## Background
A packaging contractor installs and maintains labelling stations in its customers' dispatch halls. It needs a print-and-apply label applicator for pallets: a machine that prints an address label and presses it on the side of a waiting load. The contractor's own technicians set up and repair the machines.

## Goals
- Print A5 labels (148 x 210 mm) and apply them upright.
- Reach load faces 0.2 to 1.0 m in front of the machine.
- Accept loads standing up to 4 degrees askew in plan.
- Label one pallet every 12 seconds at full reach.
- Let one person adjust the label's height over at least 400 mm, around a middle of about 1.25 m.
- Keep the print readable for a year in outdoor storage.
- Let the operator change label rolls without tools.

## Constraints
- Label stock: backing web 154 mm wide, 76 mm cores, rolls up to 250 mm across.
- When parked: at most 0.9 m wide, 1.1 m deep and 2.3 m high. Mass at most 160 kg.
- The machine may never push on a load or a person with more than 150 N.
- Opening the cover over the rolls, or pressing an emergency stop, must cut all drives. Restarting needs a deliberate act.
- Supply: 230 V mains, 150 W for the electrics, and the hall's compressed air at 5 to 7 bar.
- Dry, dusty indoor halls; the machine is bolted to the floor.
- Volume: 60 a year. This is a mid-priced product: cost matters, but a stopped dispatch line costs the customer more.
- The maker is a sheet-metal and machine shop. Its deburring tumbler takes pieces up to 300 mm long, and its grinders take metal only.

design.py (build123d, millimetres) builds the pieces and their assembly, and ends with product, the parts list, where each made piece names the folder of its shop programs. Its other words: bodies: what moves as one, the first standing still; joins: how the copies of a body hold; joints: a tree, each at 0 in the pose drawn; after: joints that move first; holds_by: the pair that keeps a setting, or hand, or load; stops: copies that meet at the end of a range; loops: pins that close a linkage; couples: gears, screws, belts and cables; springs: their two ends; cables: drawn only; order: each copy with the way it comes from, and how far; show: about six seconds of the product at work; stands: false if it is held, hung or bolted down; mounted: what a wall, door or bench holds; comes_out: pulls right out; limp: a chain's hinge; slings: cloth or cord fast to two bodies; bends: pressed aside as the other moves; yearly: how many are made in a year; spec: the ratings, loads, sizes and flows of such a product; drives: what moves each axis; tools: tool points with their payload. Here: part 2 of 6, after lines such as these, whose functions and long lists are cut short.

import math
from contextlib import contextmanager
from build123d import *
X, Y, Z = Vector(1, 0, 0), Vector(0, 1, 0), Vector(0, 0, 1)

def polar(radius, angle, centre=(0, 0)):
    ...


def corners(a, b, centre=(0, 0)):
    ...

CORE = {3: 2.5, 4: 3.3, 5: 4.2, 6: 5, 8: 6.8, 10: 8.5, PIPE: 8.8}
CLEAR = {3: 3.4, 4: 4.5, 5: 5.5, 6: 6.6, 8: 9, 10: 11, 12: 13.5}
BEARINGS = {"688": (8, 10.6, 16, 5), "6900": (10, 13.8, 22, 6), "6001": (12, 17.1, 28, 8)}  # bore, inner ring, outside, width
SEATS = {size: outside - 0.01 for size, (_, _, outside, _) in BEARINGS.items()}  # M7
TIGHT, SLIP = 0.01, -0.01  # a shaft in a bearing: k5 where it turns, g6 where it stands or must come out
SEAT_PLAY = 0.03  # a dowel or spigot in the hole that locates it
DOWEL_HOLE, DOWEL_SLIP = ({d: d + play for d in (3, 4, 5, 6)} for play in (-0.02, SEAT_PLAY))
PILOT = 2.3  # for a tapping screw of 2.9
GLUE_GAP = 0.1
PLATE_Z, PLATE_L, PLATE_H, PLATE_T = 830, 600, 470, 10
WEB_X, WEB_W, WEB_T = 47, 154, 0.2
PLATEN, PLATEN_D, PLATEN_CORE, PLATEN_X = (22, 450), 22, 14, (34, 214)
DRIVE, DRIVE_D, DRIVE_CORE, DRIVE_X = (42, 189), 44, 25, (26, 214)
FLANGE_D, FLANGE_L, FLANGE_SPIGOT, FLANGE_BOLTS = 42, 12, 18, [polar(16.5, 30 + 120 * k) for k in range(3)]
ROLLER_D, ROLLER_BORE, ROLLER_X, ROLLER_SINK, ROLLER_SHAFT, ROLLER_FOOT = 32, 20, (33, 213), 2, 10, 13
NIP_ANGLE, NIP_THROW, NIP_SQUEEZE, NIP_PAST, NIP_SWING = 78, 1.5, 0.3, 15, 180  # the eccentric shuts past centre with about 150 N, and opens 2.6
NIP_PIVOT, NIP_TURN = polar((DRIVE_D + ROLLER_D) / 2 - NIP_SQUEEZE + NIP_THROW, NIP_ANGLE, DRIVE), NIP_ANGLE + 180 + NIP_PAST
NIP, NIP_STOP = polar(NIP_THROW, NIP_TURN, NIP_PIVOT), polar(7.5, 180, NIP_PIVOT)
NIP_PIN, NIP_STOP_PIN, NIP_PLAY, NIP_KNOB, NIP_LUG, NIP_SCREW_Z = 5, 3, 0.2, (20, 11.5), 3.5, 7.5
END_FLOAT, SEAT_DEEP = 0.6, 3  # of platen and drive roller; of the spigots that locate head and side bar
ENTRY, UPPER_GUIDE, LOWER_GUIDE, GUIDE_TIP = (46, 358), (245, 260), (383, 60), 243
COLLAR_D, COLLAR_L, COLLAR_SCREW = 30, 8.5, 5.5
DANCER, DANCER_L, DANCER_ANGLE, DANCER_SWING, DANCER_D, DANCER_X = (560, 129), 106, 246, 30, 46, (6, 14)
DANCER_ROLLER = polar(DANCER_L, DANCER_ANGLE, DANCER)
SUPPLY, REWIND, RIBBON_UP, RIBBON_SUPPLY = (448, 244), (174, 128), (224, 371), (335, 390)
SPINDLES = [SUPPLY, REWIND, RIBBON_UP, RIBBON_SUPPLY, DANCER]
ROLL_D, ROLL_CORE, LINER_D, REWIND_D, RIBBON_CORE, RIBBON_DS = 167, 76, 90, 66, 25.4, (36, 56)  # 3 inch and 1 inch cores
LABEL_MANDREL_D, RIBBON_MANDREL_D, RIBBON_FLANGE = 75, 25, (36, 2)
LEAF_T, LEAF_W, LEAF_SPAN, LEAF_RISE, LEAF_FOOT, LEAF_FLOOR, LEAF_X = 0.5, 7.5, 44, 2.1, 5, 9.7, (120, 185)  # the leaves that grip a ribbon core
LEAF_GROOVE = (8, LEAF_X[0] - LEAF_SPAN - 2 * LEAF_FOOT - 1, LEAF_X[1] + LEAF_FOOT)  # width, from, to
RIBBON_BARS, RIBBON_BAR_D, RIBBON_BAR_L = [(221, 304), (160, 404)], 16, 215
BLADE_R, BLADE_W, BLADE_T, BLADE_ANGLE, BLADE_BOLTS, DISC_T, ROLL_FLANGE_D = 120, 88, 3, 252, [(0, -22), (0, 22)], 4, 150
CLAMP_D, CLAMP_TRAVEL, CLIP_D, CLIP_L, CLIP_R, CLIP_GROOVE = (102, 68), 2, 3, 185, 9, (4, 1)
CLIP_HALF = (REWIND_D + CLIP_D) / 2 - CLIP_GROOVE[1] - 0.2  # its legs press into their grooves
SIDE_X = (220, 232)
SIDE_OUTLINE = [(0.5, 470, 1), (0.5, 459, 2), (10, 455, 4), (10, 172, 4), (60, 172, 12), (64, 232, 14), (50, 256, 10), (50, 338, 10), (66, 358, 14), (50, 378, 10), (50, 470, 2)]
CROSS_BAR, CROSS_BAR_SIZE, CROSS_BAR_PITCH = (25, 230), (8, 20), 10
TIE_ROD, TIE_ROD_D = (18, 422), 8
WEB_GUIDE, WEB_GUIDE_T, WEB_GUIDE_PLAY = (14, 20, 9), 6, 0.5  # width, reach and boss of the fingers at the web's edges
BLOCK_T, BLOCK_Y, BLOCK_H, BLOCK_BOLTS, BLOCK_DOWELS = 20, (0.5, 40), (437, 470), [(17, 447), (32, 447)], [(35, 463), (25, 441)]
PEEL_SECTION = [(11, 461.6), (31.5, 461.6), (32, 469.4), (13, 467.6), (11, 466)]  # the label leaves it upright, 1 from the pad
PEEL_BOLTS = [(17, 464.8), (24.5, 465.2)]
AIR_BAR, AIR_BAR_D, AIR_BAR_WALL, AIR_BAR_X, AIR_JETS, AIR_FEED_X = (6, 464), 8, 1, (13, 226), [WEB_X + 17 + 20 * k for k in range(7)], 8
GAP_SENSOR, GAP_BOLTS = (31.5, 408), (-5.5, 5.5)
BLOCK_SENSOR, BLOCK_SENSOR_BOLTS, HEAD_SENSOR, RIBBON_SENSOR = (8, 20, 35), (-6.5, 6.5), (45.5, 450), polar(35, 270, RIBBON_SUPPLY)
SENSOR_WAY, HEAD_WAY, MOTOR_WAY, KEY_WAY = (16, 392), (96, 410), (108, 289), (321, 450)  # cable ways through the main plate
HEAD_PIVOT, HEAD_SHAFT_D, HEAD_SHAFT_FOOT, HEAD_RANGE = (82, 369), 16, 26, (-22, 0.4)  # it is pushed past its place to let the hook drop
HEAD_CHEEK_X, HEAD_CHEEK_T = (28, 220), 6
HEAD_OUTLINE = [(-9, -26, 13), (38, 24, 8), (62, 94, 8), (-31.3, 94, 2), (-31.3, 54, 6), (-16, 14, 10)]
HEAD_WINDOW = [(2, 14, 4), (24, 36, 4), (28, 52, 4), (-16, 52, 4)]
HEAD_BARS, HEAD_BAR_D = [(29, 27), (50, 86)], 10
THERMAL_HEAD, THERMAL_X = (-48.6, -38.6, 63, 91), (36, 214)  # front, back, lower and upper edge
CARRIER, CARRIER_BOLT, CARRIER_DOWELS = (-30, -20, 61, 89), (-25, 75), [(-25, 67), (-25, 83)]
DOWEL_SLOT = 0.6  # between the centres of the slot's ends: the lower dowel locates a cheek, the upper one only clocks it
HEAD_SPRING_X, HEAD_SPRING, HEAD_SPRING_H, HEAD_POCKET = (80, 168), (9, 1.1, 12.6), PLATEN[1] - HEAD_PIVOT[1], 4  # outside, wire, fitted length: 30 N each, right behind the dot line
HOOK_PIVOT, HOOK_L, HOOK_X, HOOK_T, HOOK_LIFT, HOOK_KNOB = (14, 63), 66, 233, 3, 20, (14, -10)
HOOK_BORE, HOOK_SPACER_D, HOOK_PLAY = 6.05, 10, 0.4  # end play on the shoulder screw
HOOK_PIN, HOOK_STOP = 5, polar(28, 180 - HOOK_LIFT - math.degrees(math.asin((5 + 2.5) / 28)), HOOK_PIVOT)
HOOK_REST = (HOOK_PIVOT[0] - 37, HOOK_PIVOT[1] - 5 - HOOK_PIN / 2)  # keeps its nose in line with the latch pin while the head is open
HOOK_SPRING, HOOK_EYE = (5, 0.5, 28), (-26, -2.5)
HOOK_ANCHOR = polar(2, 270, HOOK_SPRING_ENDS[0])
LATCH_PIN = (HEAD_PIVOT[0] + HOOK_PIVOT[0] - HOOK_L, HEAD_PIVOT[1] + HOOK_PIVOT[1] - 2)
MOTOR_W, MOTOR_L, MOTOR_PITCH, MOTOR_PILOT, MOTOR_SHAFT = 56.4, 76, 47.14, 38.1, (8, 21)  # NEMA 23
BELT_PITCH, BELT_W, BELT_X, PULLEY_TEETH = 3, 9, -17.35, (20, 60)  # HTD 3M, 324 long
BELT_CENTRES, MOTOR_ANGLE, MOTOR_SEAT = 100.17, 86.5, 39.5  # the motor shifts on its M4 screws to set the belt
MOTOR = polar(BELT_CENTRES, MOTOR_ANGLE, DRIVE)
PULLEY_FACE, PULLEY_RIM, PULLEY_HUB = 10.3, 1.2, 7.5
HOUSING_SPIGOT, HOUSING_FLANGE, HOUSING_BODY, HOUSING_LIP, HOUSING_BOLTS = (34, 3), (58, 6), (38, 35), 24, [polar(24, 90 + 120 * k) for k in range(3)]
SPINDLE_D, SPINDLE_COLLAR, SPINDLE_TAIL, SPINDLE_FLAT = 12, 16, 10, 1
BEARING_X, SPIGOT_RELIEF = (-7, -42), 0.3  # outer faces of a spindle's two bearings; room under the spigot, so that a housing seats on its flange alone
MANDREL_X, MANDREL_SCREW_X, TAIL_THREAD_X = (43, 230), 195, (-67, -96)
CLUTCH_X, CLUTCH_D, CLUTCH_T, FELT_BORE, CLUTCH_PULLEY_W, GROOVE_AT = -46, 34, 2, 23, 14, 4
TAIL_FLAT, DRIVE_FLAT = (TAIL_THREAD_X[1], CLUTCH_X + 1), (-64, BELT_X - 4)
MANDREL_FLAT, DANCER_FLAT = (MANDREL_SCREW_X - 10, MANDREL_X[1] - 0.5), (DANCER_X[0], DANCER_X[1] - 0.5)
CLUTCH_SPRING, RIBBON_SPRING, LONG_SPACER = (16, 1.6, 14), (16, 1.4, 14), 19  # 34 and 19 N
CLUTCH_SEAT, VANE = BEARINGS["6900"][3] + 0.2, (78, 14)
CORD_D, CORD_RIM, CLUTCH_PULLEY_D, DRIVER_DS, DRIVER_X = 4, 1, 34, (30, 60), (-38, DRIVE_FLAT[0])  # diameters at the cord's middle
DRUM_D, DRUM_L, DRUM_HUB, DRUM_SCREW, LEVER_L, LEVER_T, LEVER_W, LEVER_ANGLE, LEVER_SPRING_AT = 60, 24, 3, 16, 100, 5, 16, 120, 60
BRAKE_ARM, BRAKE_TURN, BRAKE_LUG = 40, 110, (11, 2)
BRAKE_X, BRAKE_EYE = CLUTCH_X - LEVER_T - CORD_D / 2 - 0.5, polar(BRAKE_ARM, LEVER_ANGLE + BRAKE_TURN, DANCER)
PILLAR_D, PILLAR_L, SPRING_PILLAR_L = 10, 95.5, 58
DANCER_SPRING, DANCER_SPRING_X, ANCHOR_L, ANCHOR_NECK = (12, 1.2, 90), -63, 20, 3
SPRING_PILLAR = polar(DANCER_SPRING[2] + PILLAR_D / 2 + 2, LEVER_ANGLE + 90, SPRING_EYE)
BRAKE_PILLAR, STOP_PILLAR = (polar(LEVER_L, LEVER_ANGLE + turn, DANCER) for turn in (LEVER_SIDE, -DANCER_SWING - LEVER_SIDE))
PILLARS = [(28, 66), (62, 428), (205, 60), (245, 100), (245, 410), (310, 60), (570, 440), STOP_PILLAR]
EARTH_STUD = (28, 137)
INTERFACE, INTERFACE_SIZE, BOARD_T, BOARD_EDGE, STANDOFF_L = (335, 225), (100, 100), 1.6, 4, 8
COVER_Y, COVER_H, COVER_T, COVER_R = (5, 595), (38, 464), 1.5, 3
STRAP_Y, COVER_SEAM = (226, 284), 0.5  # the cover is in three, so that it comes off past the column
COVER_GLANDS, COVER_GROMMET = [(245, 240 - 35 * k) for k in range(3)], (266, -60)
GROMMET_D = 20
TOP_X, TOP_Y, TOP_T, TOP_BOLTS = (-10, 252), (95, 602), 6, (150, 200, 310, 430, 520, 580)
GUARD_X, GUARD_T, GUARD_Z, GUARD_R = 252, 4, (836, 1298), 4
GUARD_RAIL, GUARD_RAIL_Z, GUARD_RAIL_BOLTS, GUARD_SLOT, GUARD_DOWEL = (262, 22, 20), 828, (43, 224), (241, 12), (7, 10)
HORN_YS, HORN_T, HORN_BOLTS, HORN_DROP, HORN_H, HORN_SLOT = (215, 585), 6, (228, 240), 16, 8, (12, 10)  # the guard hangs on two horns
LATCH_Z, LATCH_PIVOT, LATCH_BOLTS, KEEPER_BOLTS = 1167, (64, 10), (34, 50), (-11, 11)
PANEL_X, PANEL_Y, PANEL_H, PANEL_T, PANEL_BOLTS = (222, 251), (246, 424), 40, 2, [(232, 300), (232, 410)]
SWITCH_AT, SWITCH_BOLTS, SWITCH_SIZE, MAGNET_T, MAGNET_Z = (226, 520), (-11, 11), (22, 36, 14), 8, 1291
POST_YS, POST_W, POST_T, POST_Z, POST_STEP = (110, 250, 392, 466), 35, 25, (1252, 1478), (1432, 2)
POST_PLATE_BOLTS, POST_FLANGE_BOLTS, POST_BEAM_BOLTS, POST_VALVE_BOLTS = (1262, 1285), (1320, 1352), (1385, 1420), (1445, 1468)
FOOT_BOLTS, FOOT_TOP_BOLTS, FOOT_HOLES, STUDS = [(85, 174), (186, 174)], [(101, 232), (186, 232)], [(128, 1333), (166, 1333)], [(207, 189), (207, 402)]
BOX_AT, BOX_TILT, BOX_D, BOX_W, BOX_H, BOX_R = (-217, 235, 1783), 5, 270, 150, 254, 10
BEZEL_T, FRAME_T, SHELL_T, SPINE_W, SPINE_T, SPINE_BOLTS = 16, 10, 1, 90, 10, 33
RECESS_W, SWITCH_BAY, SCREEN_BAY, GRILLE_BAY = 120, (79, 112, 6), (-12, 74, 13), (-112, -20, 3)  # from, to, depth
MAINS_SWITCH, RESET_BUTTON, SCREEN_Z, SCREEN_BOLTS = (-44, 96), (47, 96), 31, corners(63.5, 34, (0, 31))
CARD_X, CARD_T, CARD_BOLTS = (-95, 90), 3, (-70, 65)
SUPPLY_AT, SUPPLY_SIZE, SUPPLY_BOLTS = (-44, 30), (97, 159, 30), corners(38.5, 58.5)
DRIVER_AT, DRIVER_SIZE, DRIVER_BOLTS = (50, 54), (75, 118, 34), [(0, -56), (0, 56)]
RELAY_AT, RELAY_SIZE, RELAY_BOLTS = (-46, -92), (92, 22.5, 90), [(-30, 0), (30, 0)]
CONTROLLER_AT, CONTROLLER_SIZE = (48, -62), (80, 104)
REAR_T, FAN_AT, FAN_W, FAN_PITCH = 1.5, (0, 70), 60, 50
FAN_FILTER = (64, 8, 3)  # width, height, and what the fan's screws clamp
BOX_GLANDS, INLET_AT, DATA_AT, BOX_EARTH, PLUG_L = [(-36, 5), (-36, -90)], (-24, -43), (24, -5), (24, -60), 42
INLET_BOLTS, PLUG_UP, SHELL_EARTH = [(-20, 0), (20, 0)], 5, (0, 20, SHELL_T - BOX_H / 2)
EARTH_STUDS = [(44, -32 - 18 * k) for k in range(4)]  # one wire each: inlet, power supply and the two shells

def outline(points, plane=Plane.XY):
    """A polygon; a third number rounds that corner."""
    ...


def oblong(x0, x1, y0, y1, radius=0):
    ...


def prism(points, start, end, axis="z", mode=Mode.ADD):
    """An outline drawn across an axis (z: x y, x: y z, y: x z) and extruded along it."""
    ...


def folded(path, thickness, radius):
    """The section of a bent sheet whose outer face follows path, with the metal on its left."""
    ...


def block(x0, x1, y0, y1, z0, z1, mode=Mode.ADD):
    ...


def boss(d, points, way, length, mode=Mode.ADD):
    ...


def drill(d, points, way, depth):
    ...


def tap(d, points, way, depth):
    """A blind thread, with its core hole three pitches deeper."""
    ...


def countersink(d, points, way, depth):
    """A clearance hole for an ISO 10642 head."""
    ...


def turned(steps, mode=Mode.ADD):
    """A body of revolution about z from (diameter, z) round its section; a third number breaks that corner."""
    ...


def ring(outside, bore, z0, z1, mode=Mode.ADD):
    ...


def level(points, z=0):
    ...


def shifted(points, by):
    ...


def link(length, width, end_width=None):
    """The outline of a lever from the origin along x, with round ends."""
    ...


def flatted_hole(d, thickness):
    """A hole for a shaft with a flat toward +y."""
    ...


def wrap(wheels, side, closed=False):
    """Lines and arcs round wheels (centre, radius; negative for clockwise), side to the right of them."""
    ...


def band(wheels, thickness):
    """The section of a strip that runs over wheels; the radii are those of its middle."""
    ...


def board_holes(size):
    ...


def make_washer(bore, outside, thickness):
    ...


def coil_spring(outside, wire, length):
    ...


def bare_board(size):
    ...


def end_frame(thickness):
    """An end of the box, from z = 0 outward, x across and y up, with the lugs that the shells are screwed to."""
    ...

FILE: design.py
def make_box_bezel():
    half = RECESS_W / 2
    with BuildPart() as bezel:
        add(end_frame(BEZEL_T))
        for low, high, depth in (SWITCH_BAY, SCREEN_BAY, GRILLE_BAY):
            prism(oblong(-half, half, low, high, 3), BEZEL_T - depth, BEZEL_T, mode=Mode.SUBTRACT)
        for low, high, depth in (SWITCH_BAY, GRILLE_BAY):  # hollow from behind
            prism(oblong(-half, half, low, high, 3), 0, BEZEL_T - depth - 3, mode=Mode.SUBTRACT)
        prism(oblong(-54, 54, SCREEN_Z - 39, SCREEN_Z + 39, 2), 0, BEZEL_T, mode=Mode.SUBTRACT)
        with Locations((*MAINS_SWITCH, BEZEL_T / 2)):
            Box(19.4, 22, BEZEL_T, mode=Mode.SUBTRACT)
        drill(16.3, level([RESET_BUTTON]), Z, BEZEL_T)
        prism(oblong(-28, 34, 85, 107, 2), BEZEL_T - SWITCH_BAY[2], BEZEL_T - SWITCH_BAY[2] + 1.5)  # name plate
        with Locations((0, (GRILLE_BAY[0] + GRILLE_BAY[1]) / 2, BEZEL_T / 2)), GridLocations(8, 1, 14, 1):
            Box(3, 78, BEZEL_T, mode=Mode.SUBTRACT)
        prism(oblong(-37, 37, -89, -57, 3), BEZEL_T - GRILLE_BAY[2] - 3, BEZEL_T - 1)  # name plate
        prism(oblong(-33, 33, -45, -26, 3), BEZEL_T - GRILLE_BAY[2] - 3, BEZEL_T - GRILLE_BAY[2])
        prism(oblong(-29, 29, -41, -30, 2), BEZEL_T - GRILLE_BAY[2] - 1.8, BEZEL_T, mode=Mode.SUBTRACT)  # blanked card bay
        drill(PILOT, level(SCREEN_BOLTS), Z, 10)
    return bezel.part


def make_box_rear_frame():
    with BuildPart() as frame:
        add(end_frame(FRAME_T))
        prism(oblong(-RECESS_W / 2, RECESS_W / 2, -112, 112, 5), 0, FRAME_T, mode=Mode.SUBTRACT)
    return frame.part


def make_box_rear_panel():
    """x toward the column, y up, its outer face z = 0."""
    with BuildPart() as panel:
        prism(oblong(3 - BOX_W / 2, BOX_W / 2 - 3, 1 - BOX_H / 2, BOX_H / 2 - 1, BOX_R - 2), 0, REAR_T)
        drill(CLEAR[3], level(corners(SPINE_BOLTS, (BOX_H - SPINE_T) / 2) + shifted(INLET_BOLTS, INLET_AT)), Z, REAR_T)
        drill(CLEAR[4], level(corners(FAN_PITCH / 2, FAN_PITCH / 2, FAN_AT)), Z, REAR_T)
        drill(5, level([BOX_EARTH] + EARTH_STUDS), Z, REAR_T)  # for clinch studs
        drill(7, level([polar(r, 360 * k / n, FAN_AT) for r, n in ((12, 8), (23, 14)) for k in range(n)]), Z, REAR_T)
        drill(16.3, level(BOX_GLANDS), Z, REAR_T)  # M16
        drill(22.3, level([DATA_AT]), Z, REAR_T)
        prism(shifted(oblong(-13.75, 13.75, -16, 16), INLET_AT), 0, REAR_T, mode=Mode.SUBTRACT)  # IEC 60320 C14 with fuse
    return panel.part


def make_card_plate():
    high = BOX_H / 2 - SHELL_T - 0.5
    with BuildPart() as plate:
        prism(oblong(*CARD_X, -high, high, 3), 0, CARD_T)
        drill(CLEAR[3], [(x, side * (BOX_H - SPINE_T) / 2, 0) for x in CARD_BOLTS for side in (-1, 1)], Z, CARD_T)
        drill(CLEAR[3], level(shifted(SUPPLY_BOLTS, SUPPLY_AT) + shifted(RELAY_BOLTS, RELAY_AT)), Z, CARD_T)
        drill(3, level(shifted(DRIVER_BOLTS, DRIVER_AT) + shifted(board_holes(CONTROLLER_SIZE), CONTROLLER_AT)), Z, CARD_T)
    return plate.part


def make_controller_board():
    return bare_board(CONTROLLER_SIZE)


def make_power_supply():
    wide, high, deep = SUPPLY_SIZE
    with BuildPart() as supply:
        block(-wide / 2, wide / 2, 14 - high / 2, high / 2, 0, deep)
        block(-wide / 2, wide / 2, -high / 2, 14 - high / 2, 0, 6)
        block(-34, 34, 1 - high / 2, 14 - high / 2, 6, 18)  # terminals
        with Locations((0, 8, deep)), GridLocations(10, 1, 8, 1):
            Box(4, 110, 2, mode=Mode.SUBTRACT)
        drill(3, level(SUPPLY_BOLTS), Z, 3)
    return supply.part


def make_stepper_driver():
    wide, high, deep = DRIVER_SIZE
    with BuildPart() as driver:
        block(-wide / 2, wide / 2, -high / 2, high / 2, 0, 4)
        block(10 - wide / 2, wide / 2, 7 - high / 2, high / 2 - 7, 4, deep)
        block(-wide / 2, 10 - wide / 2, -40, 40, 14, 28)  # plugs
        drill(CLEAR[3], level(DRIVER_BOLTS), Z, 4)
    return driver.part


def make_safety_relay():
    wide, high, deep = RELAY_SIZE
    with BuildPart() as relay:
        prism([(-wide / 2, 0), (wide / 2, 0), (wide / 2, deep - 22), (wide / 2 - 16, deep - 22), (wide / 2 - 16, deep), (16 - wide / 2, deep), (16 - wide / 2, deep - 22), (-wide / 2, deep - 22)], -high / 2, high / 2, "y")
        drill(3, level(RELAY_BOLTS), Z, 5)
    return relay.part


def make_touch_panel():
    with BuildPart() as panel:
        block(-67.5, 67.5, -45, 45, -2, 0)
        block(-58, 58, -42, 42, -22, -2)
        block(-53.5, 53.5, -38.5, 38.5, 0, 2.5)  # glass
        drill(3.2, level(shifted(SCREEN_BOLTS, (0, -SCREEN_Z))), -Z, 2)
    return panel.part


def make_mains_switch():
    with BuildPart() as switch:
        block(-9.5, 9.5, -10.8, 10.8, -20, 0)  # with its tabs
        block(-10.5, 10.5, -12, 12, 0, 2)
        prism([(-10, 2), (10, 2), (10, 6), (0, 3.5), (-10, 3)], -8, 8, "x")
        prism([(-10.2, -3), (-9.5, -8), (9.5, -8), (10.2, -3)], -3, 3, "y")  # catches
    return switch.part


def make_reset_button():
    with BuildPart() as button:
        turned([(0, -28), (16, -28), (16, 0), (18, 0), (18, 2, 0.5), (13, 2), (13, 3.5, 0.5), (0, 3.5)])
    return button.part


def make_fan():
    with BuildPart() as fan:
        prism(oblong(-FAN_W / 2, FAN_W / 2, -FAN_W / 2, FAN_W / 2, 4), 0, 15)
        ring(57, 26, 0, 15, Mode.SUBTRACT)
        with Locations((0, 0, 7.5)), PolarLocations(21, 7), Locations(Rotation(35, 0, 0)):
            Box(17, 13, 1)
        drill(4, level(corners(FAN_PITCH / 2, FAN_PITCH / 2)), Z, 15)
    return fan.part


def make_fan_filter():
    """A mat behind its grille; the rear panel's outer face is z = 0."""
    (wide, high, seat), bolts = FAN_FILTER, corners(FAN_PITCH / 2, FAN_PITCH / 2)
    with BuildPart() as grille:
        prism(oblong(-wide / 2, wide / 2, -wide / 2, wide / 2, 4), 0, high)
        with Locations((0, 0, high)), GridLocations(8, 1, 5, 1):
            Box(4, 44, 6, mode=Mode.SUBTRACT)
        drill(CLEAR[4], level(bolts), Z, seat)
        drill(9, level(bolts, seat), Z, high - seat)
    return grille.part


def make_mains_inlet():
    with BuildPart() as inlet:
        prism([(-25, -4, 2), (-15, -18, 2), (15, -18, 2), (25, -4, 2), (25, 4, 2), (15, 18, 2), (-15, 18, 2), (-25, 4, 2)], 0, 3)
        block(-13.55, 13.55, -15.8, 15.8, -24, 0)
        block(-12, 12, PLUG_UP - 8, PLUG_UP + 8, -14, 3, Mode.SUBTRACT)
        countersink(3, level(INLET_BOLTS, 3), -Z, 3)
    return inlet.part


def make_mains_plug():
    """IEC 60320 C13."""
    with BuildPart() as plug:
        block(-12, 12, -8, 8, -14, 3.5)
        loft([outline(oblong(-wide, wide, -high, high, 4), Plane.XY.offset(z)) for wide, high, z in ((14, 10, 3.5), (11, 8, 26), (5, 5, PLUG_L))], ruled=True)
    return plug.part


def make_data_socket():
    with BuildPart() as socket:
        turned([(0, -26), (22, -26), (22, 0), (27, 0), (27, 4, 1), (0, 4)])
        block(-6, 6, -5, 5, -10, 4, Mode.SUBTRACT)
    return socket.part


# ======== Printer; z of each piece points toward the guard

CROSS_BOLTS = shifted([(0, -CROSS_BAR_PITCH / 2), (0, CROSS_BAR_PITCH / 2)], CROSS_BAR)
GUARD_PINS = [(y, GUARD_RAIL_Z + GUARD_DOWEL[1] - PLATE_Z) for y in (GUARD_DOWEL[0] - GUARD_T / 2, PLATE_L + GUARD_T / 2 - GUARD_DOWEL[0])]
POST_BOLTS = [(y, z - PLATE_Z) for y in POST_YS for z in POST_PLATE_BOLTS]
MOTOR_BOLTS = corners(MOTOR_PITCH / 2, MOTOR_PITCH / 2, MOTOR)
SHAFT_FEET = [ENTRY, UPPER_GUIDE, LOWER_GUIDE, HEAD_PIVOT, *RIBBON_BARS]
PLATE_SEATS = {HEAD_PIVOT: HEAD_SHAFT_D + SEAT_PLAY, ENTRY: ROLLER_FOOT + SEAT_PLAY, TIE_ROD: TIE_ROD_D + SEAT_PLAY}
SIDE_SEATS = {ENTRY: ROLLER_SHAFT + SEAT_PLAY, TIE_ROD: TIE_ROD_D + SEAT_PLAY}
SENSOR_SCREWS = shifted([(0, h) for h in BLOCK_SENSOR_BOLTS], HEAD_SENSOR), shifted([(y, 0) for y in BLOCK_SENSOR_BOLTS], RIBBON_SENSOR)


def make_main_plate():
    """Its roll side is z = 0."""
    t = PLATE_T
    with BuildPart() as plate:
        prism(oblong(0, PLATE_L, 0, PLATE_H, 1), -t, 0)
        drill(HOUSING_LIP, level(SPINDLES), -Z, t)
        drill(HOUSING_SPIGOT[0], level(SPINDLES, -t), Z, HOUSING_SPIGOT[1] + SPIGOT_RELIEF)
        drill(5, level([p for centre in SPINDLES for p in shifted(HOUSING_BOLTS, centre)]), -Z, t)
        drill(4, level(MOTOR_BOLTS), -Z, t)
        drill(MOTOR_SEAT, level([MOTOR]), -Z, t)
        drill(FLANGE_SPIGOT, level([DRIVE]), -Z, t)
        drill(3, level(shifted(FLANGE_BOLTS, DRIVE) + shifted(board_holes(INTERFACE_SIZE), INTERFACE)), -Z, t)
        drill(CLEAR[6], level(SHAFT_FEET + POST_BOLTS), -Z, t)
        drill(CLEAR[5], level(PILLARS + BLOCK_BOLTS + [SPRING_PILLAR, BRAKE_PILLAR, EARTH_STUD]), -Z, t)
        drill(CLEAR[4], level(CROSS_BOLTS + [TIE_ROD, HEAD_SENSOR]), -Z, t)
        drill(CLEAR[3], level([(GAP_SENSOR[0] + y, GAP_SENSOR[1]) for y in GAP_BOLTS] + SENSOR_SCREWS[0] + SENSOR_SCREWS[1]), -Z, t)
        for p, d in PLATE_SEATS.items():
            drill(d, level([p]), -Z, SEAT_DEEP)
        drill(DOWEL_SLIP[NIP_PIN], level([NIP_PIVOT]), -Z, t)
        drill(12, level([SENSOR_WAY, HEAD_WAY, MOTOR_WAY, KEY_WAY]), -Z, t)  # cable ways
        drill(DOWEL_HOLE[4], level(GUARD_PINS + BLOCK_DOWELS), -Z, t)
        tap(4, [(y, PLATE_H, -t / 2) for y in TOP_BOLTS], -Y, 12)
        for y, way in ((0, X), (PLATE_L, -X)):
            tap(3, [(y, LATCH_Z - PLATE_Z + z, -t / 2) for z in KEEPER_BOLTS], way, 8)
    return plate.part


def make_top_plate():
    """In the product's x and y; its underside is z = 0."""
    with BuildPart() as plate:
        prism(oblong(*TOP_X, *TOP_Y, 2), 0, TOP_T)
        for y in POST_YS:
            block(-0.5, POST_T + 0.5, y - POST_W / 2 - 0.5, y + POST_W / 2 + 0.5, 0, TOP_T, Mode.SUBTRACT)
        drill(CLEAR[4], [(-PLATE_T / 2, y, 0) for y in TOP_BOLTS], Z, TOP_T)
        countersink(4, level(PANEL_BOLTS, TOP_T), -Z, TOP_T)
        drill(6, level(FOOT_BOLTS + STUDS), Z, TOP_T)
        drill(3, [(SWITCH_AT[0], SWITCH_AT[1] + y, 0) for y in SWITCH_BOLTS], Z, TOP_T)
        drill(CLEAR[3], [(x, y, 0) for x in HORN_BOLTS for y in HORN_YS], Z, TOP_T)
    return plate.part


COVER_DEEP = PILLAR_L + COVER_T


def cover_channel(start, end):
    """The top, back and bottom of the drive side's cover; its rim is z = 0."""
    low, high = COVER_H
    prism(folded([(low, 0), (low, -COVER_DEEP), (high, -COVER_DEEP), (high, 0)], COVER_T, COVER_R), start, end, "x")


def cover_holes(start, end):
    drill(CLEAR[5], level([p for p in PILLARS if start < p[0] < end], -COVER_DEEP), Z, COVER_T)


def cover_cap(closed, open_end):
    """A channel with one end folded up."""
    (h0, h1), t, way = COVER_H, COVER_T, 1 if open_end > closed else -1
    corner = COVER_R + t + 0.5
    with BuildPart() as cap:
        cover_channel(*sorted((closed + way * corner, open_end)))
        prism(folded([(closed, 0), (closed, -COVER_DEEP), (open_end, -COVER_DEEP)][::way], t, COVER_R), h0 + corner, h1 - corner, "y")
        block(closed, closed + way * t, h0, h1, corner + t - COVER_DEEP, 0)
        for h in (h0, h1 - t):
            block(closed + way * (t + 0.5), open_end, h, h + t, corner + t - COVER_DEEP, 0)
        cover_holes(*sorted((closed, open_end)))
    return cap.part


def make_belt_cover():
    """Lifts off sideways."""
    return cover_cap(COVER_Y[0], STRAP_Y[0] - COVER_SEAM)


def make_rear_cover():
    """Slides off to the rear, between the main plate and the column."""
    return cover_cap(COVER_Y[1], STRAP_Y[1] + COVER_SEAM)


def make_cable_strap():
    """Stays on with the cables when the covers come off."""
    with BuildPart() as strap:
        cover_channel(*STRAP_Y)
        cover_holes(*STRAP_Y)
        drill(16.3, level(COVER_GLANDS, -COVER_DEEP), Z, COVER_T)  # M16
        drill(GROMMET_D, [(COVER_GROMMET[0], COVER_H[1], COVER_GROMMET[1] + PLATE_T)], -Y, COVER_T)
    return strap.part


def spacer_bar(d, length, thread, both=True):
    with BuildPart() as bar:
        turned([(0, 0), (d, 0, 0.4), (d, length, 0.4), (0, length)])
        tap(thread, [(0, 0, 0)], Z, 2 * thread + 2)
        if both:
            tap(thread, [(0, 0, length)], -Z, 2 * thread + 2)
    return bar.part


def make_cover_pillar():
    return spacer_bar(PILLAR_D, PILLAR_L, 5)


def make_spring_pillar():
    """Its groove takes the dancer spring's hook; z = 0 lies on the main plate's back."""
    with BuildPart() as pillar:
        add(spacer_bar(PILLAR_D, SPRING_PILLAR_L, 5, both=False))
        z = -DANCER_SPRING_X - PLATE_T
        ring(PILLAR_D, PILLAR_D - 2, z - 1, z + 1, Mode.SUBTRACT)
    return pillar.part


def make_brake_pillar():
    """Anchors the brake cord, and is the dancer's rest."""
    return spacer_bar(PILLAR_D, LEVER_T - CLUTCH_X - PLATE_T, 5)


def make_tie_rod():
    return spacer_bar(TIE_ROD_D, SIDE_X[0] + 2 * SEAT_DEEP, 4)


def make_web_guide():
    """Set along the tie rod to the web's edge, just before the head."""
    width, reach, boss_l = WEB_GUIDE
    with BuildPart() as finger:
        prism(oblong(-width / 2, width / 2, -reach, boss_l, 3), 0, WEB_GUIDE_T)
        drill(TIE_ROD_D + 0.05, [(0, 0, 0)], Z, WEB_GUIDE_T)
        drill(4, [(0, boss_l, WEB_GUIDE_T / 2)], -Y, boss_l)
    return finger.part


def make_ribbon_bar():
    return spacer_bar(RIBBON_BAR_D, RIBBON_BAR_L, 6, both=False)


def make_head_bar():
    return spacer_bar(HEAD_BAR_D, HEAD_CHEEK_X[1] - HEAD_CHEEK_X[0] - HEAD_CHEEK_T, 4)


def make_side_bar():
    """Carries the outer ends of the front rollers; its inner face is z = 0."""
    t = SIDE_X[1] - SIDE_X[0]
    with BuildPart() as bar:
        prism(SIDE_OUTLINE, 0, t)
        drill(SEATS["6900"], level([DRIVE]), Z, BEARINGS["6900"][3])
        drill(18, level([DRIVE]), Z, t)
        drill(SEATS["688"], level([PLATEN]), Z, BEARINGS["688"][3])
        drill(13, level([PLATEN]), Z, t)
        drill(AIR_BAR_D + 0.1, level([AIR_BAR]), Z, AIR_BAR_X[1] - SIDE_X[0])
        for p, d in SIDE_SEATS.items():
            drill(d, level([p]), Z, SEAT_DEEP)
        drill(CLEAR[5], level([ENTRY]), Z, t)
        drill(DOWEL_SLIP[NIP_PIN], level([NIP_PIVOT]), Z, t)
        drill(DOWEL_HOLE[NIP_STOP_PIN], level([NIP_STOP]), Z, t)
        drill(CLEAR[4], level(CROSS_BOLTS + [TIE_ROD]), Z, t)
        drill(CLEAR[3], level(PEEL_BOLTS), Z, t)
        drill(DOWEL_HOLE[HOOK_PIN], level([LATCH_PIN]), Z, t)
    return bar.part


def make_platen_block():
    with BuildPart() as part:
        prism(oblong(*BLOCK_Y, *BLOCK_H, 1), 0, BLOCK_T)
        drill(SEATS["688"], level([PLATEN], BLOCK_T), -Z, BEARINGS["688"][3])
        drill(13, level([PLATEN], BLOCK_T), -Z, BEARINGS["688"][3] + 1)
        drill(AIR_BAR_D + 0.1, level([AIR_BAR], BLOCK_T), -Z, BLOCK_T - AIR_BAR_X[0])
        drill(5.5, level([AIR_BAR], BLOCK_T), -Z, BLOCK_T - AIR_FEED_X + 3)
        tap(5, [(AIR_BAR[0], BLOCK_H[0], AIR_FEED_X)], Y, 6)
        drill(CORE[5], [(AIR_BAR[0], BLOCK_H[0], AIR_FEED_X)], Y, AIR_BAR[1] - BLOCK_H[0])
        tap(5, level(BLOCK_BOLTS), Z, 8)
        drill(DOWEL_SLIP[4], level(BLOCK_DOWELS), Z, 8)
        countersink(3, level(PEEL_BOLTS), Z, BLOCK_T)
    return part.part


def make_peel_bar():
    length = SIDE_X[0] - BLOCK_T
    with BuildPart() as bar:
        prism(shifted(PEEL_SECTION, (-PLATEN[0], -PLATEN[1])), 0, length)
        tap(3, level(shifted(PEEL_BOLTS, (-PLATEN[0], -PLATEN[1]))), Z, 12)
        tap(3, level(shifted(PEEL_BOLTS, (-PLATEN[0], -PLATEN[1])), length), -Z, 12)
    return bar.part


def make_air_bar():
    """Its jets, along x, blow the label against the pad."""
    with BuildPart() as tube:
        ring(AIR_BAR_D, AIR_BAR_D - 2 * AIR_BAR_WALL, 0, AIR_BAR_X[1] - AIR_BAR_X[0])
        drill(1.5, [(0, 0, x - AIR_BAR_X[0]) for x in AIR_JETS], X, AIR_BAR_D)
    return tube.part


def make_cross_bar():
    with BuildPart() as bar:
        Box(*CROSS_BAR_SIZE, SIDE_X[0], align=(Align.CENTER, Align.CENTER, Align.MIN))
        for z, way in ((0, Z), (SIDE_X[0], -Z)):
            tap(4, [(0, side * CROSS_BAR_PITCH / 2, z) for side in (-1, 1)], way, 12)
    return bar.part


def make_platen_shaft():
    journal, width = BEARINGS["688"][0] + SLIP, BEARINGS["688"][3]
    (x0, x1), (a, b) = (BLOCK_T + END_FLOAT / 2, SIDE_X[0] - END_FLOAT / 2), PLATEN_X
    with BuildPart() as shaft:
        turned([(0, x0 - width), (journal, x0 - width, 0.4), (journal, x0), (10, x0), (10, a), (PLATEN_CORE, a), (PLATEN_CORE, b), (10, b), (10, x1), (journal, x1), (journal, x1 + width, 0.4), (0, x1 + width)])
    return shaft.part


def make_platen_rubber():
    with BuildPart() as sleeve:
        ring(PLATEN_D, PLATEN_CORE + GLUE_GAP, *PLATEN_X)
    return sleeve.part

def make_drive_shaft():
    journal, _, _, width = BEARINGS["6900"]
    (x0, x1), (a, b), tail = (FLANGE_L, SIDE_X[0] - END_FLOAT), DRIVE_X, DRIVER_X[1]
    with BuildPart() as shaft:
        turned([(0, tail), (journal + SLIP, tail, 0.5), (journal + SLIP, x0 - width - 2), (journal + TIGHT, x0 - width), (journal + TIGHT, x0), (13, x0), (13, a), (DRIVE_CORE, a), (DRIVE_CORE, b),
                (13, b), (13, x1), (journal + SLIP, x1), (journal + SLIP, x1 + width, 0.5), (0, x1 + width)])
        block(-journal, journal, journal / 2 - SPINDLE_FLAT, journal, *DRIVE_FLAT, Mode.SUBTRACT)
    return shaft.part


def make_drive_rubber():
    with BuildPart() as sleeve:
        ring(DRIVE_D, DRIVE_CORE + GLUE_GAP, *DRIVE_X)
    return sleeve.part


def make_bearing_flange():
    seat, width = SEATS["6900"], BEARINGS["6900"][3]
    with BuildPart() as flange:
        turned([(14, -3), (FLANGE_SPIGOT - 0.04, -3, 0.4), (FLANGE_SPIGOT - 0.04, 0), (FLANGE_D, 0), (FLANGE_D, FLANGE_L, 0.5), (seat, FLANGE_L, 0.4), (seat, FLANGE_L - width),
                (18, FLANGE_L - width), (18, FLANGE_L - width - 1), (14, FLANGE_L - width - 1)])
        drill(CLEAR[3], level(FLANGE_BOLTS), Z, FLANGE_L)
    return flange.part


def roller(d):
    seat, width = SEATS["6900"], BEARINGS["6900"][3]
    (a, b), deep = ROLLER_X, ROLLER_SINK + width
    with BuildPart() as tube:
        turned([(seat, a, 0.4), (d, a, 0.5), (d, b, 0.5), (seat, b, 0.4), (seat, b - deep), (ROLLER_BORE, b - deep), (ROLLER_BORE, a + deep), (seat, a + deep)])
    return tube.part


def make_guide_roller():
    return roller(ROLLER_D)


def make_dancer_roller():
    return roller(DANCER_D)


def roller_shaft(start, end, threads=(6,)):
    """Tapped at its foot and, with a second thread, at its tip."""
    seat = ROLLER_X[0] + ROLLER_SINK
    with BuildPart() as shaft:
        turned([(0, start), (ROLLER_FOOT, start, 0.4), (ROLLER_FOOT, seat), (ROLLER_SHAFT + SLIP, seat), (ROLLER_SHAFT + SLIP, end, 0.6), (0, end)])
        for d, z, way, depth in zip(threads, (start, end), (Z, -Z), (14, 10)):
            tap(d, [(0, 0, z)], way, depth)
    return shaft.part


def make_guide_shaft():
    return roller_shaft(0, GUIDE_TIP)


def make_frame_shaft():
    return roller_shaft(-SEAT_DEEP, SIDE_X[0] + SEAT_DEEP, (6, 5))


def make_nip_shaft():
    """It turns on two pins that are bonded in off its axis."""
    ends = NIP_PLAY, SIDE_X[0] - NIP_PLAY
    with BuildPart() as shaft:
        add(roller_shaft(*ends, ()))
        for z, way in zip(ends, (Z, -Z)):
            drill(DOWEL_SLIP[NIP_PIN], [(-NIP_THROW, 0, z)], way, 13)
    return shaft.part


def make_nip_knob():
    """Knurled; the lug under it meets the stop pin with the nip shut and, half a turn on, open."""
    (d, high), bore = NIP_KNOB, DOWEL_SLIP[NIP_PIN]
    with BuildPart() as knob:
        turned([(bore, 0), (d, 0, 0.4), (d, high, 0.6), (bore, high)])
        block(-d, d, -NIP_STOP_PIN / 2, d, 0, NIP_LUG, Mode.SUBTRACT)
        drill(4, [(0, d / 2, NIP_SCREW_Z)], -Y, d / 2)
    return knob.part


def make_dancer_pin():
    return roller_shaft(DANCER_X[1], SIDE_X[0])


def make_web_collar():
    with BuildPart() as collar:
        turned([(ROLLER_SHAFT + 0.05, 0, 0.3), (ROLLER_FOOT, 0), (ROLLER_FOOT, 2.5), (COLLAR_D, 2.5), (COLLAR_D, COLLAR_L, 0.5), (ROLLER_SHAFT + 0.05, COLLAR_L)])
        drill(4, [(0, COLLAR_D / 2, COLLAR_SCREW)], -Y, COLLAR_D / 2)
    return collar.part


# ---- Spindles

def make_spindle_housing():
    """It slides over the bearings up to its lip once they are on their shaft, and is bonded to them, so nothing is pressed through the balls. z = 0 lies on the main plate's back, and z points away from it."""
    seat, (body, length), lip, floor = BEARINGS["6001"][2] + 0.02, HOUSING_BODY, HOUSING_LIP, -BEARING_X[1] - PLATE_T  # H7
    with BuildPart() as housing:
        turned([(seat, -HOUSING_SPIGOT[1], 0.4), (HOUSING_SPIGOT[0] - 0.04, -HOUSING_SPIGOT[1], 0.4), (HOUSING_SPIGOT[0] - 0.04, 0), (HOUSING_FLANGE[0], 0), (*HOUSING_FLANGE, 0.5),
                (body, HOUSING_FLANGE[1]), (body, length, 0.5), (lip, length), (lip, floor), (seat, floor)])
        drill(CLEAR[5], level(HOUSING_BOLTS), Z, HOUSING_FLANGE[1])
    return housing.part


def sleeve(outside, bore, length):
    with BuildPart() as part:
        turned([(bore, 0), (outside, 0, 0.3), (outside, length, 0.3), (bore, length)])
    return part.part


def make_bearing_spacer():
    """Between the inner rings."""
    return sleeve(SPINDLE_COLLAR, SPINDLE_D + 0.2, BEARING_X[0] - BEARING_X[1] - 2 * BEARINGS["6001"][3])


def make_short_spacer():
    return sleeve(SPINDLE_COLLAR, SPINDLE_TAIL + 0.2, BEARING_X[1] - CLUTCH_X)


def make_long_spacer():
    return sleeve(SPINDLE_COLLAR, SPINDLE_TAIL + 0.2, LONG_SPACER)


def spindle(shoulder, flat):
    tail, end = TAIL_THREAD_X[1], flat[1]
    with BuildPart() as shaft:
        turned([(0, tail), (SPINDLE_TAIL + SLIP, tail, 1), (SPINDLE_TAIL + SLIP, BEARING_X[1]), (SPINDLE_D + TIGHT, BEARING_X[1], 0.3), (SPINDLE_D + TIGHT, BEARING_X[0]), (SPINDLE_COLLAR, BEARING_X[0]),
                (SPINDLE_COLLAR, shoulder), (SPINDLE_D, shoulder), (SPINDLE_D, end, 0.5), (0, end)])
        block(-SPINDLE_D, SPINDLE_D, SPINDLE_TAIL / 2 - SPINDLE_FLAT, SPINDLE_D, *TAIL_FLAT, Mode.SUBTRACT)
        block(-SPINDLE_D, SPINDLE_D, SPINDLE_D / 2 - SPINDLE_FLAT, SPINDLE_D, *flat, Mode.SUBTRACT)
        tap(6, [(0, 0, end)], -Z, 12)
    return shaft.part


def make_spindle_shaft():
    return spindle(MANDREL_X[0], MANDREL_FLAT)


def make_dancer_shaft():
    return spindle(DANCER_X[0], DANCER_FLAT)


def mandrel(start, end, d):
    bore = SPINDLE_D + 0.1
    with BuildPart() as part:
        turned([(bore, start), (d, start, 0.5), (d, end, 1.5), (bore, end)])
        drill(5, [(0, d / 2, MANDREL_SCREW_X)], -Y, d / 2)
    return part.part


def make_label_mandrel():
    return mandrel(MANDREL_X[0] + DISC_T, WEB_X + WEB_W - CLAMP_TRAVEL, LABEL_MANDREL_D)


def make_rewind_mandrel():
    with BuildPart() as part:
        add(mandrel(MANDREL_X[0] + BLADE_T, MANDREL_X[1], REWIND_D))
        for side in (-1, 1):  # grooves for the clip's legs
            block(side * (REWIND_D / 2 - CLIP_GROOVE[1]), side * REWIND_D, -CLIP_GROOVE[0] / 2, CLIP_GROOVE[0] / 2, 0, MANDREL_X[1], Mode.SUBTRACT)
        tap(4, level(BLADE_BOLTS, MANDREL_X[0] + BLADE_T), Z, 12)
    return part.part


def make_ribbon_mandrel():
    width, start, end = LEAF_GROOVE
    with BuildPart() as part:
        add(mandrel(MANDREL_X[0] + RIBBON_FLANGE[1], MANDREL_X[1], RIBBON_MANDREL_D))
        with BuildSketch(Plane.YZ.offset(LEAF_FLOOR)), Locations((0, (start + end) / 2)):
            SlotCenterToCenter(end - start, width, rotation=90)
        extrude(amount=RIBBON_MANDREL_D / 2, mode=Mode.SUBTRACT)
        drill(3, [(LEAF_FLOOR, 0, x) for x in LEAF_X], -X, LEAF_FLOOR)
    return part.part


def make_ribbon_flange():
    """The ribbon's core is pushed home against it."""
    return make_washer(SPINDLE_D + 0.2, *RIBBON_FLANGE)


def make_core_leaf():
    """As a core presses it down; free, its crest stands 1.2 higher. Its screw is the x axis, and its toe slides in the groove."""
    crest, toe = -LEAF_FOOT - LEAF_SPAN / 2, -LEAF_FOOT - LEAF_SPAN
    with BuildPart() as leaf:
        prism(folded([(0, LEAF_FOOT), (0, -LEAF_FOOT), (LEAF_RISE, crest), (0, toe), (0, toe - LEAF_FOOT)], LEAF_T, 8 * LEAF_T), -LEAF_W / 2, LEAF_W / 2, "y")
        drill(CLEAR[3], [(0, 0, 0)], X, LEAF_T)
    return leaf.part


def make_roll_clamp():
    """It stands proud of the shaft's end, so that its screw squeezes the roll against the flange."""
    start, end = WEB_X + WEB_W, MANDREL_X[1] + CLAMP_TRAVEL
    with BuildPart() as clamp:
        turned([(SPINDLE_D + 0.1, start), (CLAMP_D[0], start, 0.5), (CLAMP_D[0], start + 10, 2), (CLAMP_D[1], start + 10), (CLAMP_D[1], end, 3), (SPINDLE_D + 0.1, end)])
    return clamp.part


def make_roll_flange():
    with BuildPart() as flange:
        ring(ROLL_FLANGE_D, SPINDLE_D + 0.2, 0, DISC_T)
    return flange.part


def make_rewind_blade():
    """A wide blade that backs the wound liner."""
    half = BLADE_W / 2
    with BuildPart() as blade:
        side = [(-BLADE_R + 4, -half + 16, 8), (-BLADE_R + 36, -half, 12), (BLADE_R - 36, -half, 12), (BLADE_R - 4, -half + 16, 8)]
        prism(side + [(-x, -y, r) for x, y, r in side], 0, BLADE_T)
        Hole(SPINDLE_D / 2 + 0.1)
        drill(CLEAR[4], level(BLADE_BOLTS), Z, BLADE_T)
    return blade.part


def make_liner_clip():
    """Holds the liner's end; its legs stand proud of the mandrel, so pulling it out slackens the wound roll. Its bow is z = 0."""
    half = CLIP_HALF
    with BuildPart() as clip:
        with BuildLine() as path:
            FilletPolyline((-half, 0, -CLIP_L), (-half, 0, 0), (half, 0, 0), (half, 0, -CLIP_L), radius=CLIP_R)
        with BuildSketch(Plane(origin=(-half, 0, -CLIP_L))):
            Circle(CLIP_D / 2)
        sweep(path=path.line)
    return clip.part


def make_clutch_plate():
    with BuildPart() as plate:
        Cylinder(CLUTCH_D / 2, CLUTCH_T, align=(Align.CENTER, Align.CENTER, Align.MIN))
        flatted_hole(SPINDLE_TAIL, CLUTCH_T)
    return plate.part


def make_ribbon_vane():
    """The ribbon supply's clutch plate; its four arms pass the ribbon sensor as long as ribbon is drawn."""
    with BuildPart() as vane:
        with BuildSketch():
            Circle(CLUTCH_D / 2)
            with PolarLocations(0, 2, angular_range=180):
                RectangleRounded(*VANE, 3)
        extrude(amount=CLUTCH_T)
        flatted_hole(SPINDLE_TAIL, CLUTCH_T)
    return vane.part


def make_clutch_felt():
    with BuildPart() as felt:
        ring(CLUTCH_D, FELT_BORE, 0, CLUTCH_T)
    return felt.part


def cord_groove(d, z):
    """A square groove whose floor the round belt lies on."""
    ring(d + 2 * CORD_D, d - CORD_D, z - CORD_D / 2 - 0.2, z + CORD_D / 2 + 0.2, Mode.SUBTRACT)


def make_clutch_pulley():
    """It runs on a ball bearing in each face."""
    rim, seat, wide = CLUTCH_PULLEY_D + 2 * CORD_RIM, SEATS["6900"], CLUTCH_PULLEY_W
    with BuildPart() as pulley:
        turned([(seat, 0, 0.3), (rim, 0, 0.4), (rim, wide, 0.4), (seat, wide, 0.3), (seat, wide - CLUTCH_SEAT), (18, wide - CLUTCH_SEAT), (18, CLUTCH_SEAT), (seat, CLUTCH_SEAT)])
        cord_groove(CLUTCH_PULLEY_D, GROOVE_AT)
    return pulley.part


CLUTCH_PULLEY_X = CLUTCH_X - 2 * CLUTCH_T
CORD_X = (CLUTCH_PULLEY_X - CLUTCH_PULLEY_W + GROOVE_AT, CLUTCH_PULLEY_X - GROOVE_AT)  # to the liner and to the ribbon


def make_driver_pulley():
    (front, back), (small, large), bore = DRIVER_X, [d + 2 * CORD_RIM for d in DRIVER_DS], ROLLER_SHAFT + 0.03
    between = sum(CORD_X) / 2 - 0.5
    with BuildPart() as pulley:
        turned([(bore, back), (small, back, 0.4), (small, between), (large, between), (large, CLUTCH_PULLEY_X, 0.4), (24, CLUTCH_PULLEY_X), (24, front, 0.5), (bore, front, 0.4)])
        for d, x in zip(DRIVER_DS, CORD_X):
            cord_groove(d, x)
        drill(5, [(0, 12, front - 6)], -Y, 12)
    return pulley.part


def make_clutch_spring():
    return coil_spring(*CLUTCH_SPRING)


def make_ribbon_spring():
    return coil_spring(*RIBBON_SPRING)


def round_belt(centres, d):
    with BuildPart() as belt:
        path = Wire(wrap([((0, 0), d / 2), ((centres, 0), CLUTCH_PULLEY_D / 2)], 0, closed=True))
        with BuildSketch(Plane(origin=path @ 0, z_dir=path % 0)):
            Circle(CORD_D / 2)
        sweep(path=path)
    return belt.part


def make_liner_belt():
    return round_belt(math.dist(DRIVE, REWIND), DRIVER_DS[0])


def make_ribbon_belt():
    return round_belt(math.dist(DRIVE, RIBBON_UP), DRIVER_DS[1])


# ---- Dancer and brake

def make_dancer_arm():
    with BuildPart() as arm:
        prism(link(DANCER_L, 28), 0, DANCER_X[1] - DANCER_X[0])
        flatted_hole(SPINDLE_D, DANCER_X[1] - DANCER_X[0])
        drill(CLEAR[6], [(DANCER_L, 0, 0)], Z, DANCER_X[1] - DANCER_X[0])
    return arm.part


def make_brake_lever():
    """Drawn with its shaft's flat toward +y, as on the dancer arm. The long arm takes spring and stops, the short one the cord."""
    turn = LEVER_ANGLE - DANCER_ANGLE
    with BuildPart() as lever:
        for length, angle in ((LEVER_L + 2, turn), (BRAKE_ARM, turn + BRAKE_TURN)):
            extrude(outline(link(length, 26, LEVER_W)).rotate(Axis.Z, angle), amount=LEVER_T)
        flatted_hole(SPINDLE_TAIL, LEVER_T)
        drill(DOWEL_HOLE[4], level([polar(LEVER_SPRING_AT, turn)]), Z, LEVER_T)
        drill(5, level([polar(BRAKE_ARM, turn + BRAKE_TURN)]), Z, LEVER_T)
    return lever.part


def make_brake_cord():
    """A band brake that tightens itself. It is elastic, so it bites while the dancer is still 13 degrees from its rest."""
    (lug, thick), face = BRAKE_LUG, CLUTCH_X - LEVER_T
    first, bight, last = wrap([(BRAKE_PILLAR, 0), (SUPPLY, DRUM_D / 2 - CORD_RIM), (BRAKE_EYE, 0)], 0)
    path = Wire([first.trim(lug / 2 / first.length, 1), bight, last.trim(0, 1 - lug / 2 / last.length)]).moved(Location((0, 0, BRAKE_X)))
    with BuildPart() as cord:
        with BuildSketch(Plane(origin=path @ 0, z_dir=path % 0)):
            Circle(CORD_D / 2)
        sweep(path=path)
        boss(lug + 2, level([BRAKE_PILLAR, BRAKE_EYE], face), -Z, thick)
        drill(5.3, level([BRAKE_PILLAR, BRAKE_EYE], face), -Z, thick)
    return cord.part


def make_brake_drum():
    bore = SPINDLE_TAIL + 0.05
    with BuildPart() as drum:
        turned([(bore, -DRUM_L), (DRUM_D, -DRUM_L, 0.5), (DRUM_D, -DRUM_HUB, 0.5), (24, -DRUM_HUB), (24, 0, 0.5), (bore, 0, 0.4)])
        cord_groove(DRUM_D - 2 * CORD_RIM, BRAKE_X - CLUTCH_X)
        drill(5, [(0, DRUM_D / 2, -DRUM_SCREW)], -Y, DRUM_D / 2)
    return drum.part


def make_dancer_spring():
    return coil_spring(*DANCER_SPRING)


# ---- Motor and toothed belt

def make_motor():
    """Its flange lies on z = 0 and its shaft points to -z."""
    half = MOTOR_W / 2
    with BuildPart() as motor:
        block(-half, half, -half, half, 0, MOTOR_L)
        chamfer(motor.edges().filter_by(Axis.Z), 3)
        for x, y in corners(half - 2, half - 2):
            prism(oblong(x - 7.5, x + 7.5, y - 7.5, y + 7.5, 4.5), 5, MOTOR_L, mode=Mode.SUBTRACT)
        boss(MOTOR_PILOT, [(0, 0, 0)], -Z, 1.6)
        drill(5.1, level(corners(MOTOR_PITCH / 2, MOTOR_PITCH / 2)), Z, 5)
        drill(MOTOR_SHAFT[0] + 0.2, [(0, 0, -1.6)], Z, 32)
    return motor.part


def make_motor_shaft():
    d, length = MOTOR_SHAFT
    with BuildPart() as shaft:
        turned([(0, -length), (d, -length, 0.5), (d, 30), (0, 30)])
        block(-d, d, d / 2 - 0.5, d, -length, -4, Mode.SUBTRACT)
    return shaft.part


def timing_pulley(teeth, bore, hub, side):
    """The middle of its teeth is z = 0; its hub lies on that side, with the set screw along y."""
    tips, half = teeth * BELT_PITCH / math.pi - 0.76, PULLEY_FACE / 2
    with BuildPart() as pulley:
        Cylinder(tips / 2, PULLEY_FACE)
        with PolarLocations(tips / 2 - 0.3, teeth):
            Cylinder(1, PULLEY_FACE, mode=Mode.SUBTRACT)
        for way in (-1, 1):
            boss(tips + 4.6, [(0, 0, way * half)], way * Z, PULLEY_RIM)
        boss(hub, [(0, 0, side * (half + PULLEY_RIM))], side * Z, PULLEY_HUB)
        drill(bore, [(0, 0, -20)], Z, 40)
        drill(4, [(0, 0, side * (half + PULLEY_RIM + PULLEY_HUB / 2))], Y, hub)
    return pulley.part


def make_motor_pulley():
    return timing_pulley(PULLEY_TEETH[0], MOTOR_SHAFT[0], 16, 1)


def make_roller_pulley():
    return timing_pulley(PULLEY_TEETH[1], ROLLER_SHAFT, 26, -1)


def make_timing_belt():
    """From the roller's pulley at the origin along x; without the teeth in mesh"""
    wheels = [(centre, teeth * BELT_PITCH / math.tau) for centre, teeth in (((0, 0), PULLEY_TEETH[1]), ((BELT_CENTRES, 0), PULLEY_TEETH[0]))]
    land = wrap(wheels, -0.38, closed=True)
    with BuildPart() as belt:
        extrude(Face(Wire(wrap(wheels, 0.8, closed=True)), [Wire(land)]), amount=BELT_W / 2, both=True)
        with Locations(*[run @ (s / run.length) for run in land[::2] for s in range(4 * BELT_PITCH, int(run.length) - 3 * BELT_PITCH, BELT_PITCH)]):
            Cylinder(0.95, BELT_W)
    return belt.part


# ---- Print head

def make_head_shaft():
    end, spigot = HEAD_CHEEK_X[1] + HEAD_CHEEK_T + 0.2, 0.2 - SEAT_DEEP
    with BuildPart() as shaft:
        turned([(0, spigot), (HEAD_SHAFT_D, spigot, 0.4), (HEAD_SHAFT_D, 0), (HEAD_SHAFT_FOOT, 0), (HEAD_SHAFT_FOOT, HEAD_CHEEK_X[0] - 0.1), (HEAD_SHAFT_D - 0.05, HEAD_CHEEK_X[0] - 0.1),
                (HEAD_SHAFT_D - 0.05, end, 0.5), (0, end)])
        tap(6, [(0, 0, spigot)], Z, 13)
        tap(6, [(0, 0, end)], -Z, 12)
    return shaft.part


def make_head_cheek():
    t = HEAD_CHEEK_T
    with BuildPart() as cheek:
        prism(HEAD_OUTLINE, 0, t)
        prism(HEAD_WINDOW, 0, t, mode=Mode.SUBTRACT)
        drill(HEAD_SHAFT_D, [(0, 0, 0)], Z, t)
        drill(CLEAR[4], level(HEAD_BARS + [CARRIER_BOLT]), Z, t)
        drill(DOWEL_SLIP[3], level(CARRIER_DOWELS[:1]), Z, t)
        with BuildSketch(), Locations(CARRIER_DOWELS[1]):
            SlotCenterToCenter(DOWEL_SLOT, DOWEL_SLIP[3], rotation=90)
        extrude(amount=t, mode=Mode.SUBTRACT)
        drill(5, level([HOOK_PIVOT]), Z, t)
        drill(DOWEL_HOLE[HOOK_PIN], level([HOOK_STOP, HOOK_REST]), Z, t)
        drill(DOWEL_HOLE[4], level([HOOK_ANCHOR]), Z, t)
    return cheek.part


def make_head_carrier():
    start, end = HEAD_CHEEK_X[0] + HEAD_CHEEK_T, HEAD_CHEEK_X[1]
    seats = [(CARRIER[0], HEAD_SPRING_H, x) for x in HEAD_SPRING_X]
    with BuildPart() as carrier:
        block(*CARRIER, start, end)
        drill(5.1, seats, X, CARRIER[1] - CARRIER[0])
        drill(HEAD_SPRING[0] + 1, seats, X, HEAD_POCKET)
        for z, way in ((start, Z), (end, -Z)):
            tap(4, level([CARRIER_BOLT], z), way, 10)
            drill(DOWEL_HOLE[3], level(CARRIER_DOWELS, z), way, 10)
    return carrier.part


def make_thermal_head():
    front, back, low, high = THERMAL_HEAD
    with BuildPart() as head:
        prism([(front, low, 2), (back, low), (back, high), (front, high, 2)], *THERMAL_X)
        block(back, back + 7, low, low + 7, 104, 144)  # its plug
        drill(4, [(back, HEAD_SPRING_H, x) for x in HEAD_SPRING_X], -X, 7.5)
    return head.part


def make_head_spring():
    return coil_spring(*HEAD_SPRING)


def make_head_hook():
    """Its pivot is the origin; its notch drops over the pin on the side bar."""
    pin = HOOK_PIN / 2
    with BuildPart() as hook:
        prism([(8, 5, 4), (-HOOK_L - 9, 5, 3), (-HOOK_L - 9, -3), (-HOOK_L - pin - 2, -7), (-HOOK_L - pin, -7), (-HOOK_L - pin, pin - 1.7), (-HOOK_L + pin + 1, pin - 1.7), (-HOOK_L + pin + 4, -5),
               (-8, -5), (HOOK_KNOB[0] - 3, HOOK_KNOB[1] - 9, 4), (HOOK_KNOB[0] + 9, HOOK_KNOB[1] - 2, 4)], 0, HOOK_T)
        drill(HOOK_BORE, [(0, 0, 0)], Z, HOOK_T)
        drill(3, level([HOOK_KNOB]), Z, HOOK_T)
        drill(2, level([HOOK_EYE]), Z, HOOK_T)
    return hook.part


def make_hook_spring():
    return coil_spring(*HOOK_SPRING)


def make_hook_spacer():
    return sleeve(HOOK_SPACER_D, 6.1, HOOK_X - HEAD_CHEEK_X[1] - HEAD_CHEEK_T - HOOK_PLAY)


def make_hook_knob():
    with BuildPart() as knob:
        turned([(0, -HOOK_T), (3, -HOOK_T), (3, 0), (10, 0), (18, 4), (18, 11, 1.5), (0, 11)])
    return knob.part


def make_gap_sensor():
    """A fork round the web's inner edge."""
    with BuildPart() as sensor:
        block(-9, 9, -6, 6, 0, WEB_X + 15)
        block(-1.5, 2.5, -6, 6, WEB_X - 5, WEB_X + 15, Mode.SUBTRACT)
        drill(3, [(y, 0, 0) for y in GAP_BOLTS], Z, 8)
    return sensor.part


def make_block_sensor():
    thick, wide, high = BLOCK_SENSOR
    with BuildPart() as sensor:
        prism(oblong(-thick / 2, thick / 2, -wide / 2, wide / 2, 1), 0, high)
        drill(3, [(0, y, 0) for y in BLOCK_SENSOR_BOLTS], Z, 8)
    return sensor.part


def make_interface_board():
    return bare_board(INTERFACE_SIZE)


# ---- What it prints on and with

def make_label_roll():
    with BuildPart() as roll:
        ring(ROLL_D, ROLL_CORE, WEB_X, WEB_X + WEB_W)
    return roll.part


def make_liner_roll():
    """Wound over the mandrel and the clip's legs."""
    core = [wheel for side in (1, -1) for wheel in (((side * CLIP_HALF, 0), CLIP_D / 2), ((0, 0), REWIND_D / 2))]
    with BuildPart() as roll:
        extrude(Face(Wire.make_circle(LINER_D / 2), [Wire(wrap(core, 0, closed=True))]).moved(Location((0, 0, WEB_X))), amount=WEB_W, dir=Z)
    return roll.part


def ribbon_roll(d):
    with BuildPart() as roll:
        ring(d, RIBBON_CORE, WEB_X, WEB_X + WEB_W)
        ring(RIBBON_CORE + 7, RIBBON_CORE, WEB_X - 2, WEB_X + WEB_W + 12)
    return roll.part


def make_spent_ribbon():
    return ribbon_roll(RIBBON_DS[0])


def make_ribbon_roll():
    return ribbon_roll(RIBBON_DS[1])


def over(centre, d):
    """A wheel for band(): negative d is passed clockwise."""
    return centre, math.copysign((abs(d) + WEB_T) / 2, d)


def make_label_web():
    way = [over(SUPPLY, ROLL_D), over(DANCER_ROLLER, -DANCER_D), over(LOWER_GUIDE, -ROLLER_D), over(UPPER_GUIDE, ROLLER_D), over(ENTRY, -ROLLER_D), over(PLATEN, PLATEN_D),
           over(shifted([PEEL_SECTION[2]], (-0.2, -0.2))[0], 0.6), over(shifted([PEEL_SECTION[4]], (2.2, -0.3))[0], 4.8), over(DRIVE, DRIVE_D),
           over(polar(DRIVE_D / 2 - 2.99, NIP_ANGLE - 14, DRIVE), 6), over(NIP, -ROLLER_D), over(REWIND, LINER_D)]
    with BuildPart() as web:
        extrude(band(way, WEB_T).moved(Location((0, 0, WEB_X))), amount=WEB_W, dir=Z)
    return web.part


def make_ribbon():
    front, _, low, high = THERMAL_HEAD
    low_edge, high_edge, bar = shifted([(front + 2, low + 2), (front + 2, high - 2), HEAD_BARS[1]], HEAD_PIVOT)
    way = [over(RIBBON_SUPPLY, -RIBBON_DS[1]), over(RIBBON_BARS[0], -RIBBON_BAR_D), over(HEAD_PIVOT, -HEAD_SHAFT_D), over(low_edge, -4), over(high_edge, -4), over(bar, -HEAD_BAR_D),
           over(RIBBON_BARS[1], RIBBON_BAR_D), over(RIBBON_UP, RIBBON_DS[0])]
    with BuildPart() as ribbon:
        extrude(band(way, WEB_T).moved(Location((0, 0, WEB_X))), amount=WEB_W, dir=Z)
    return ribbon.part
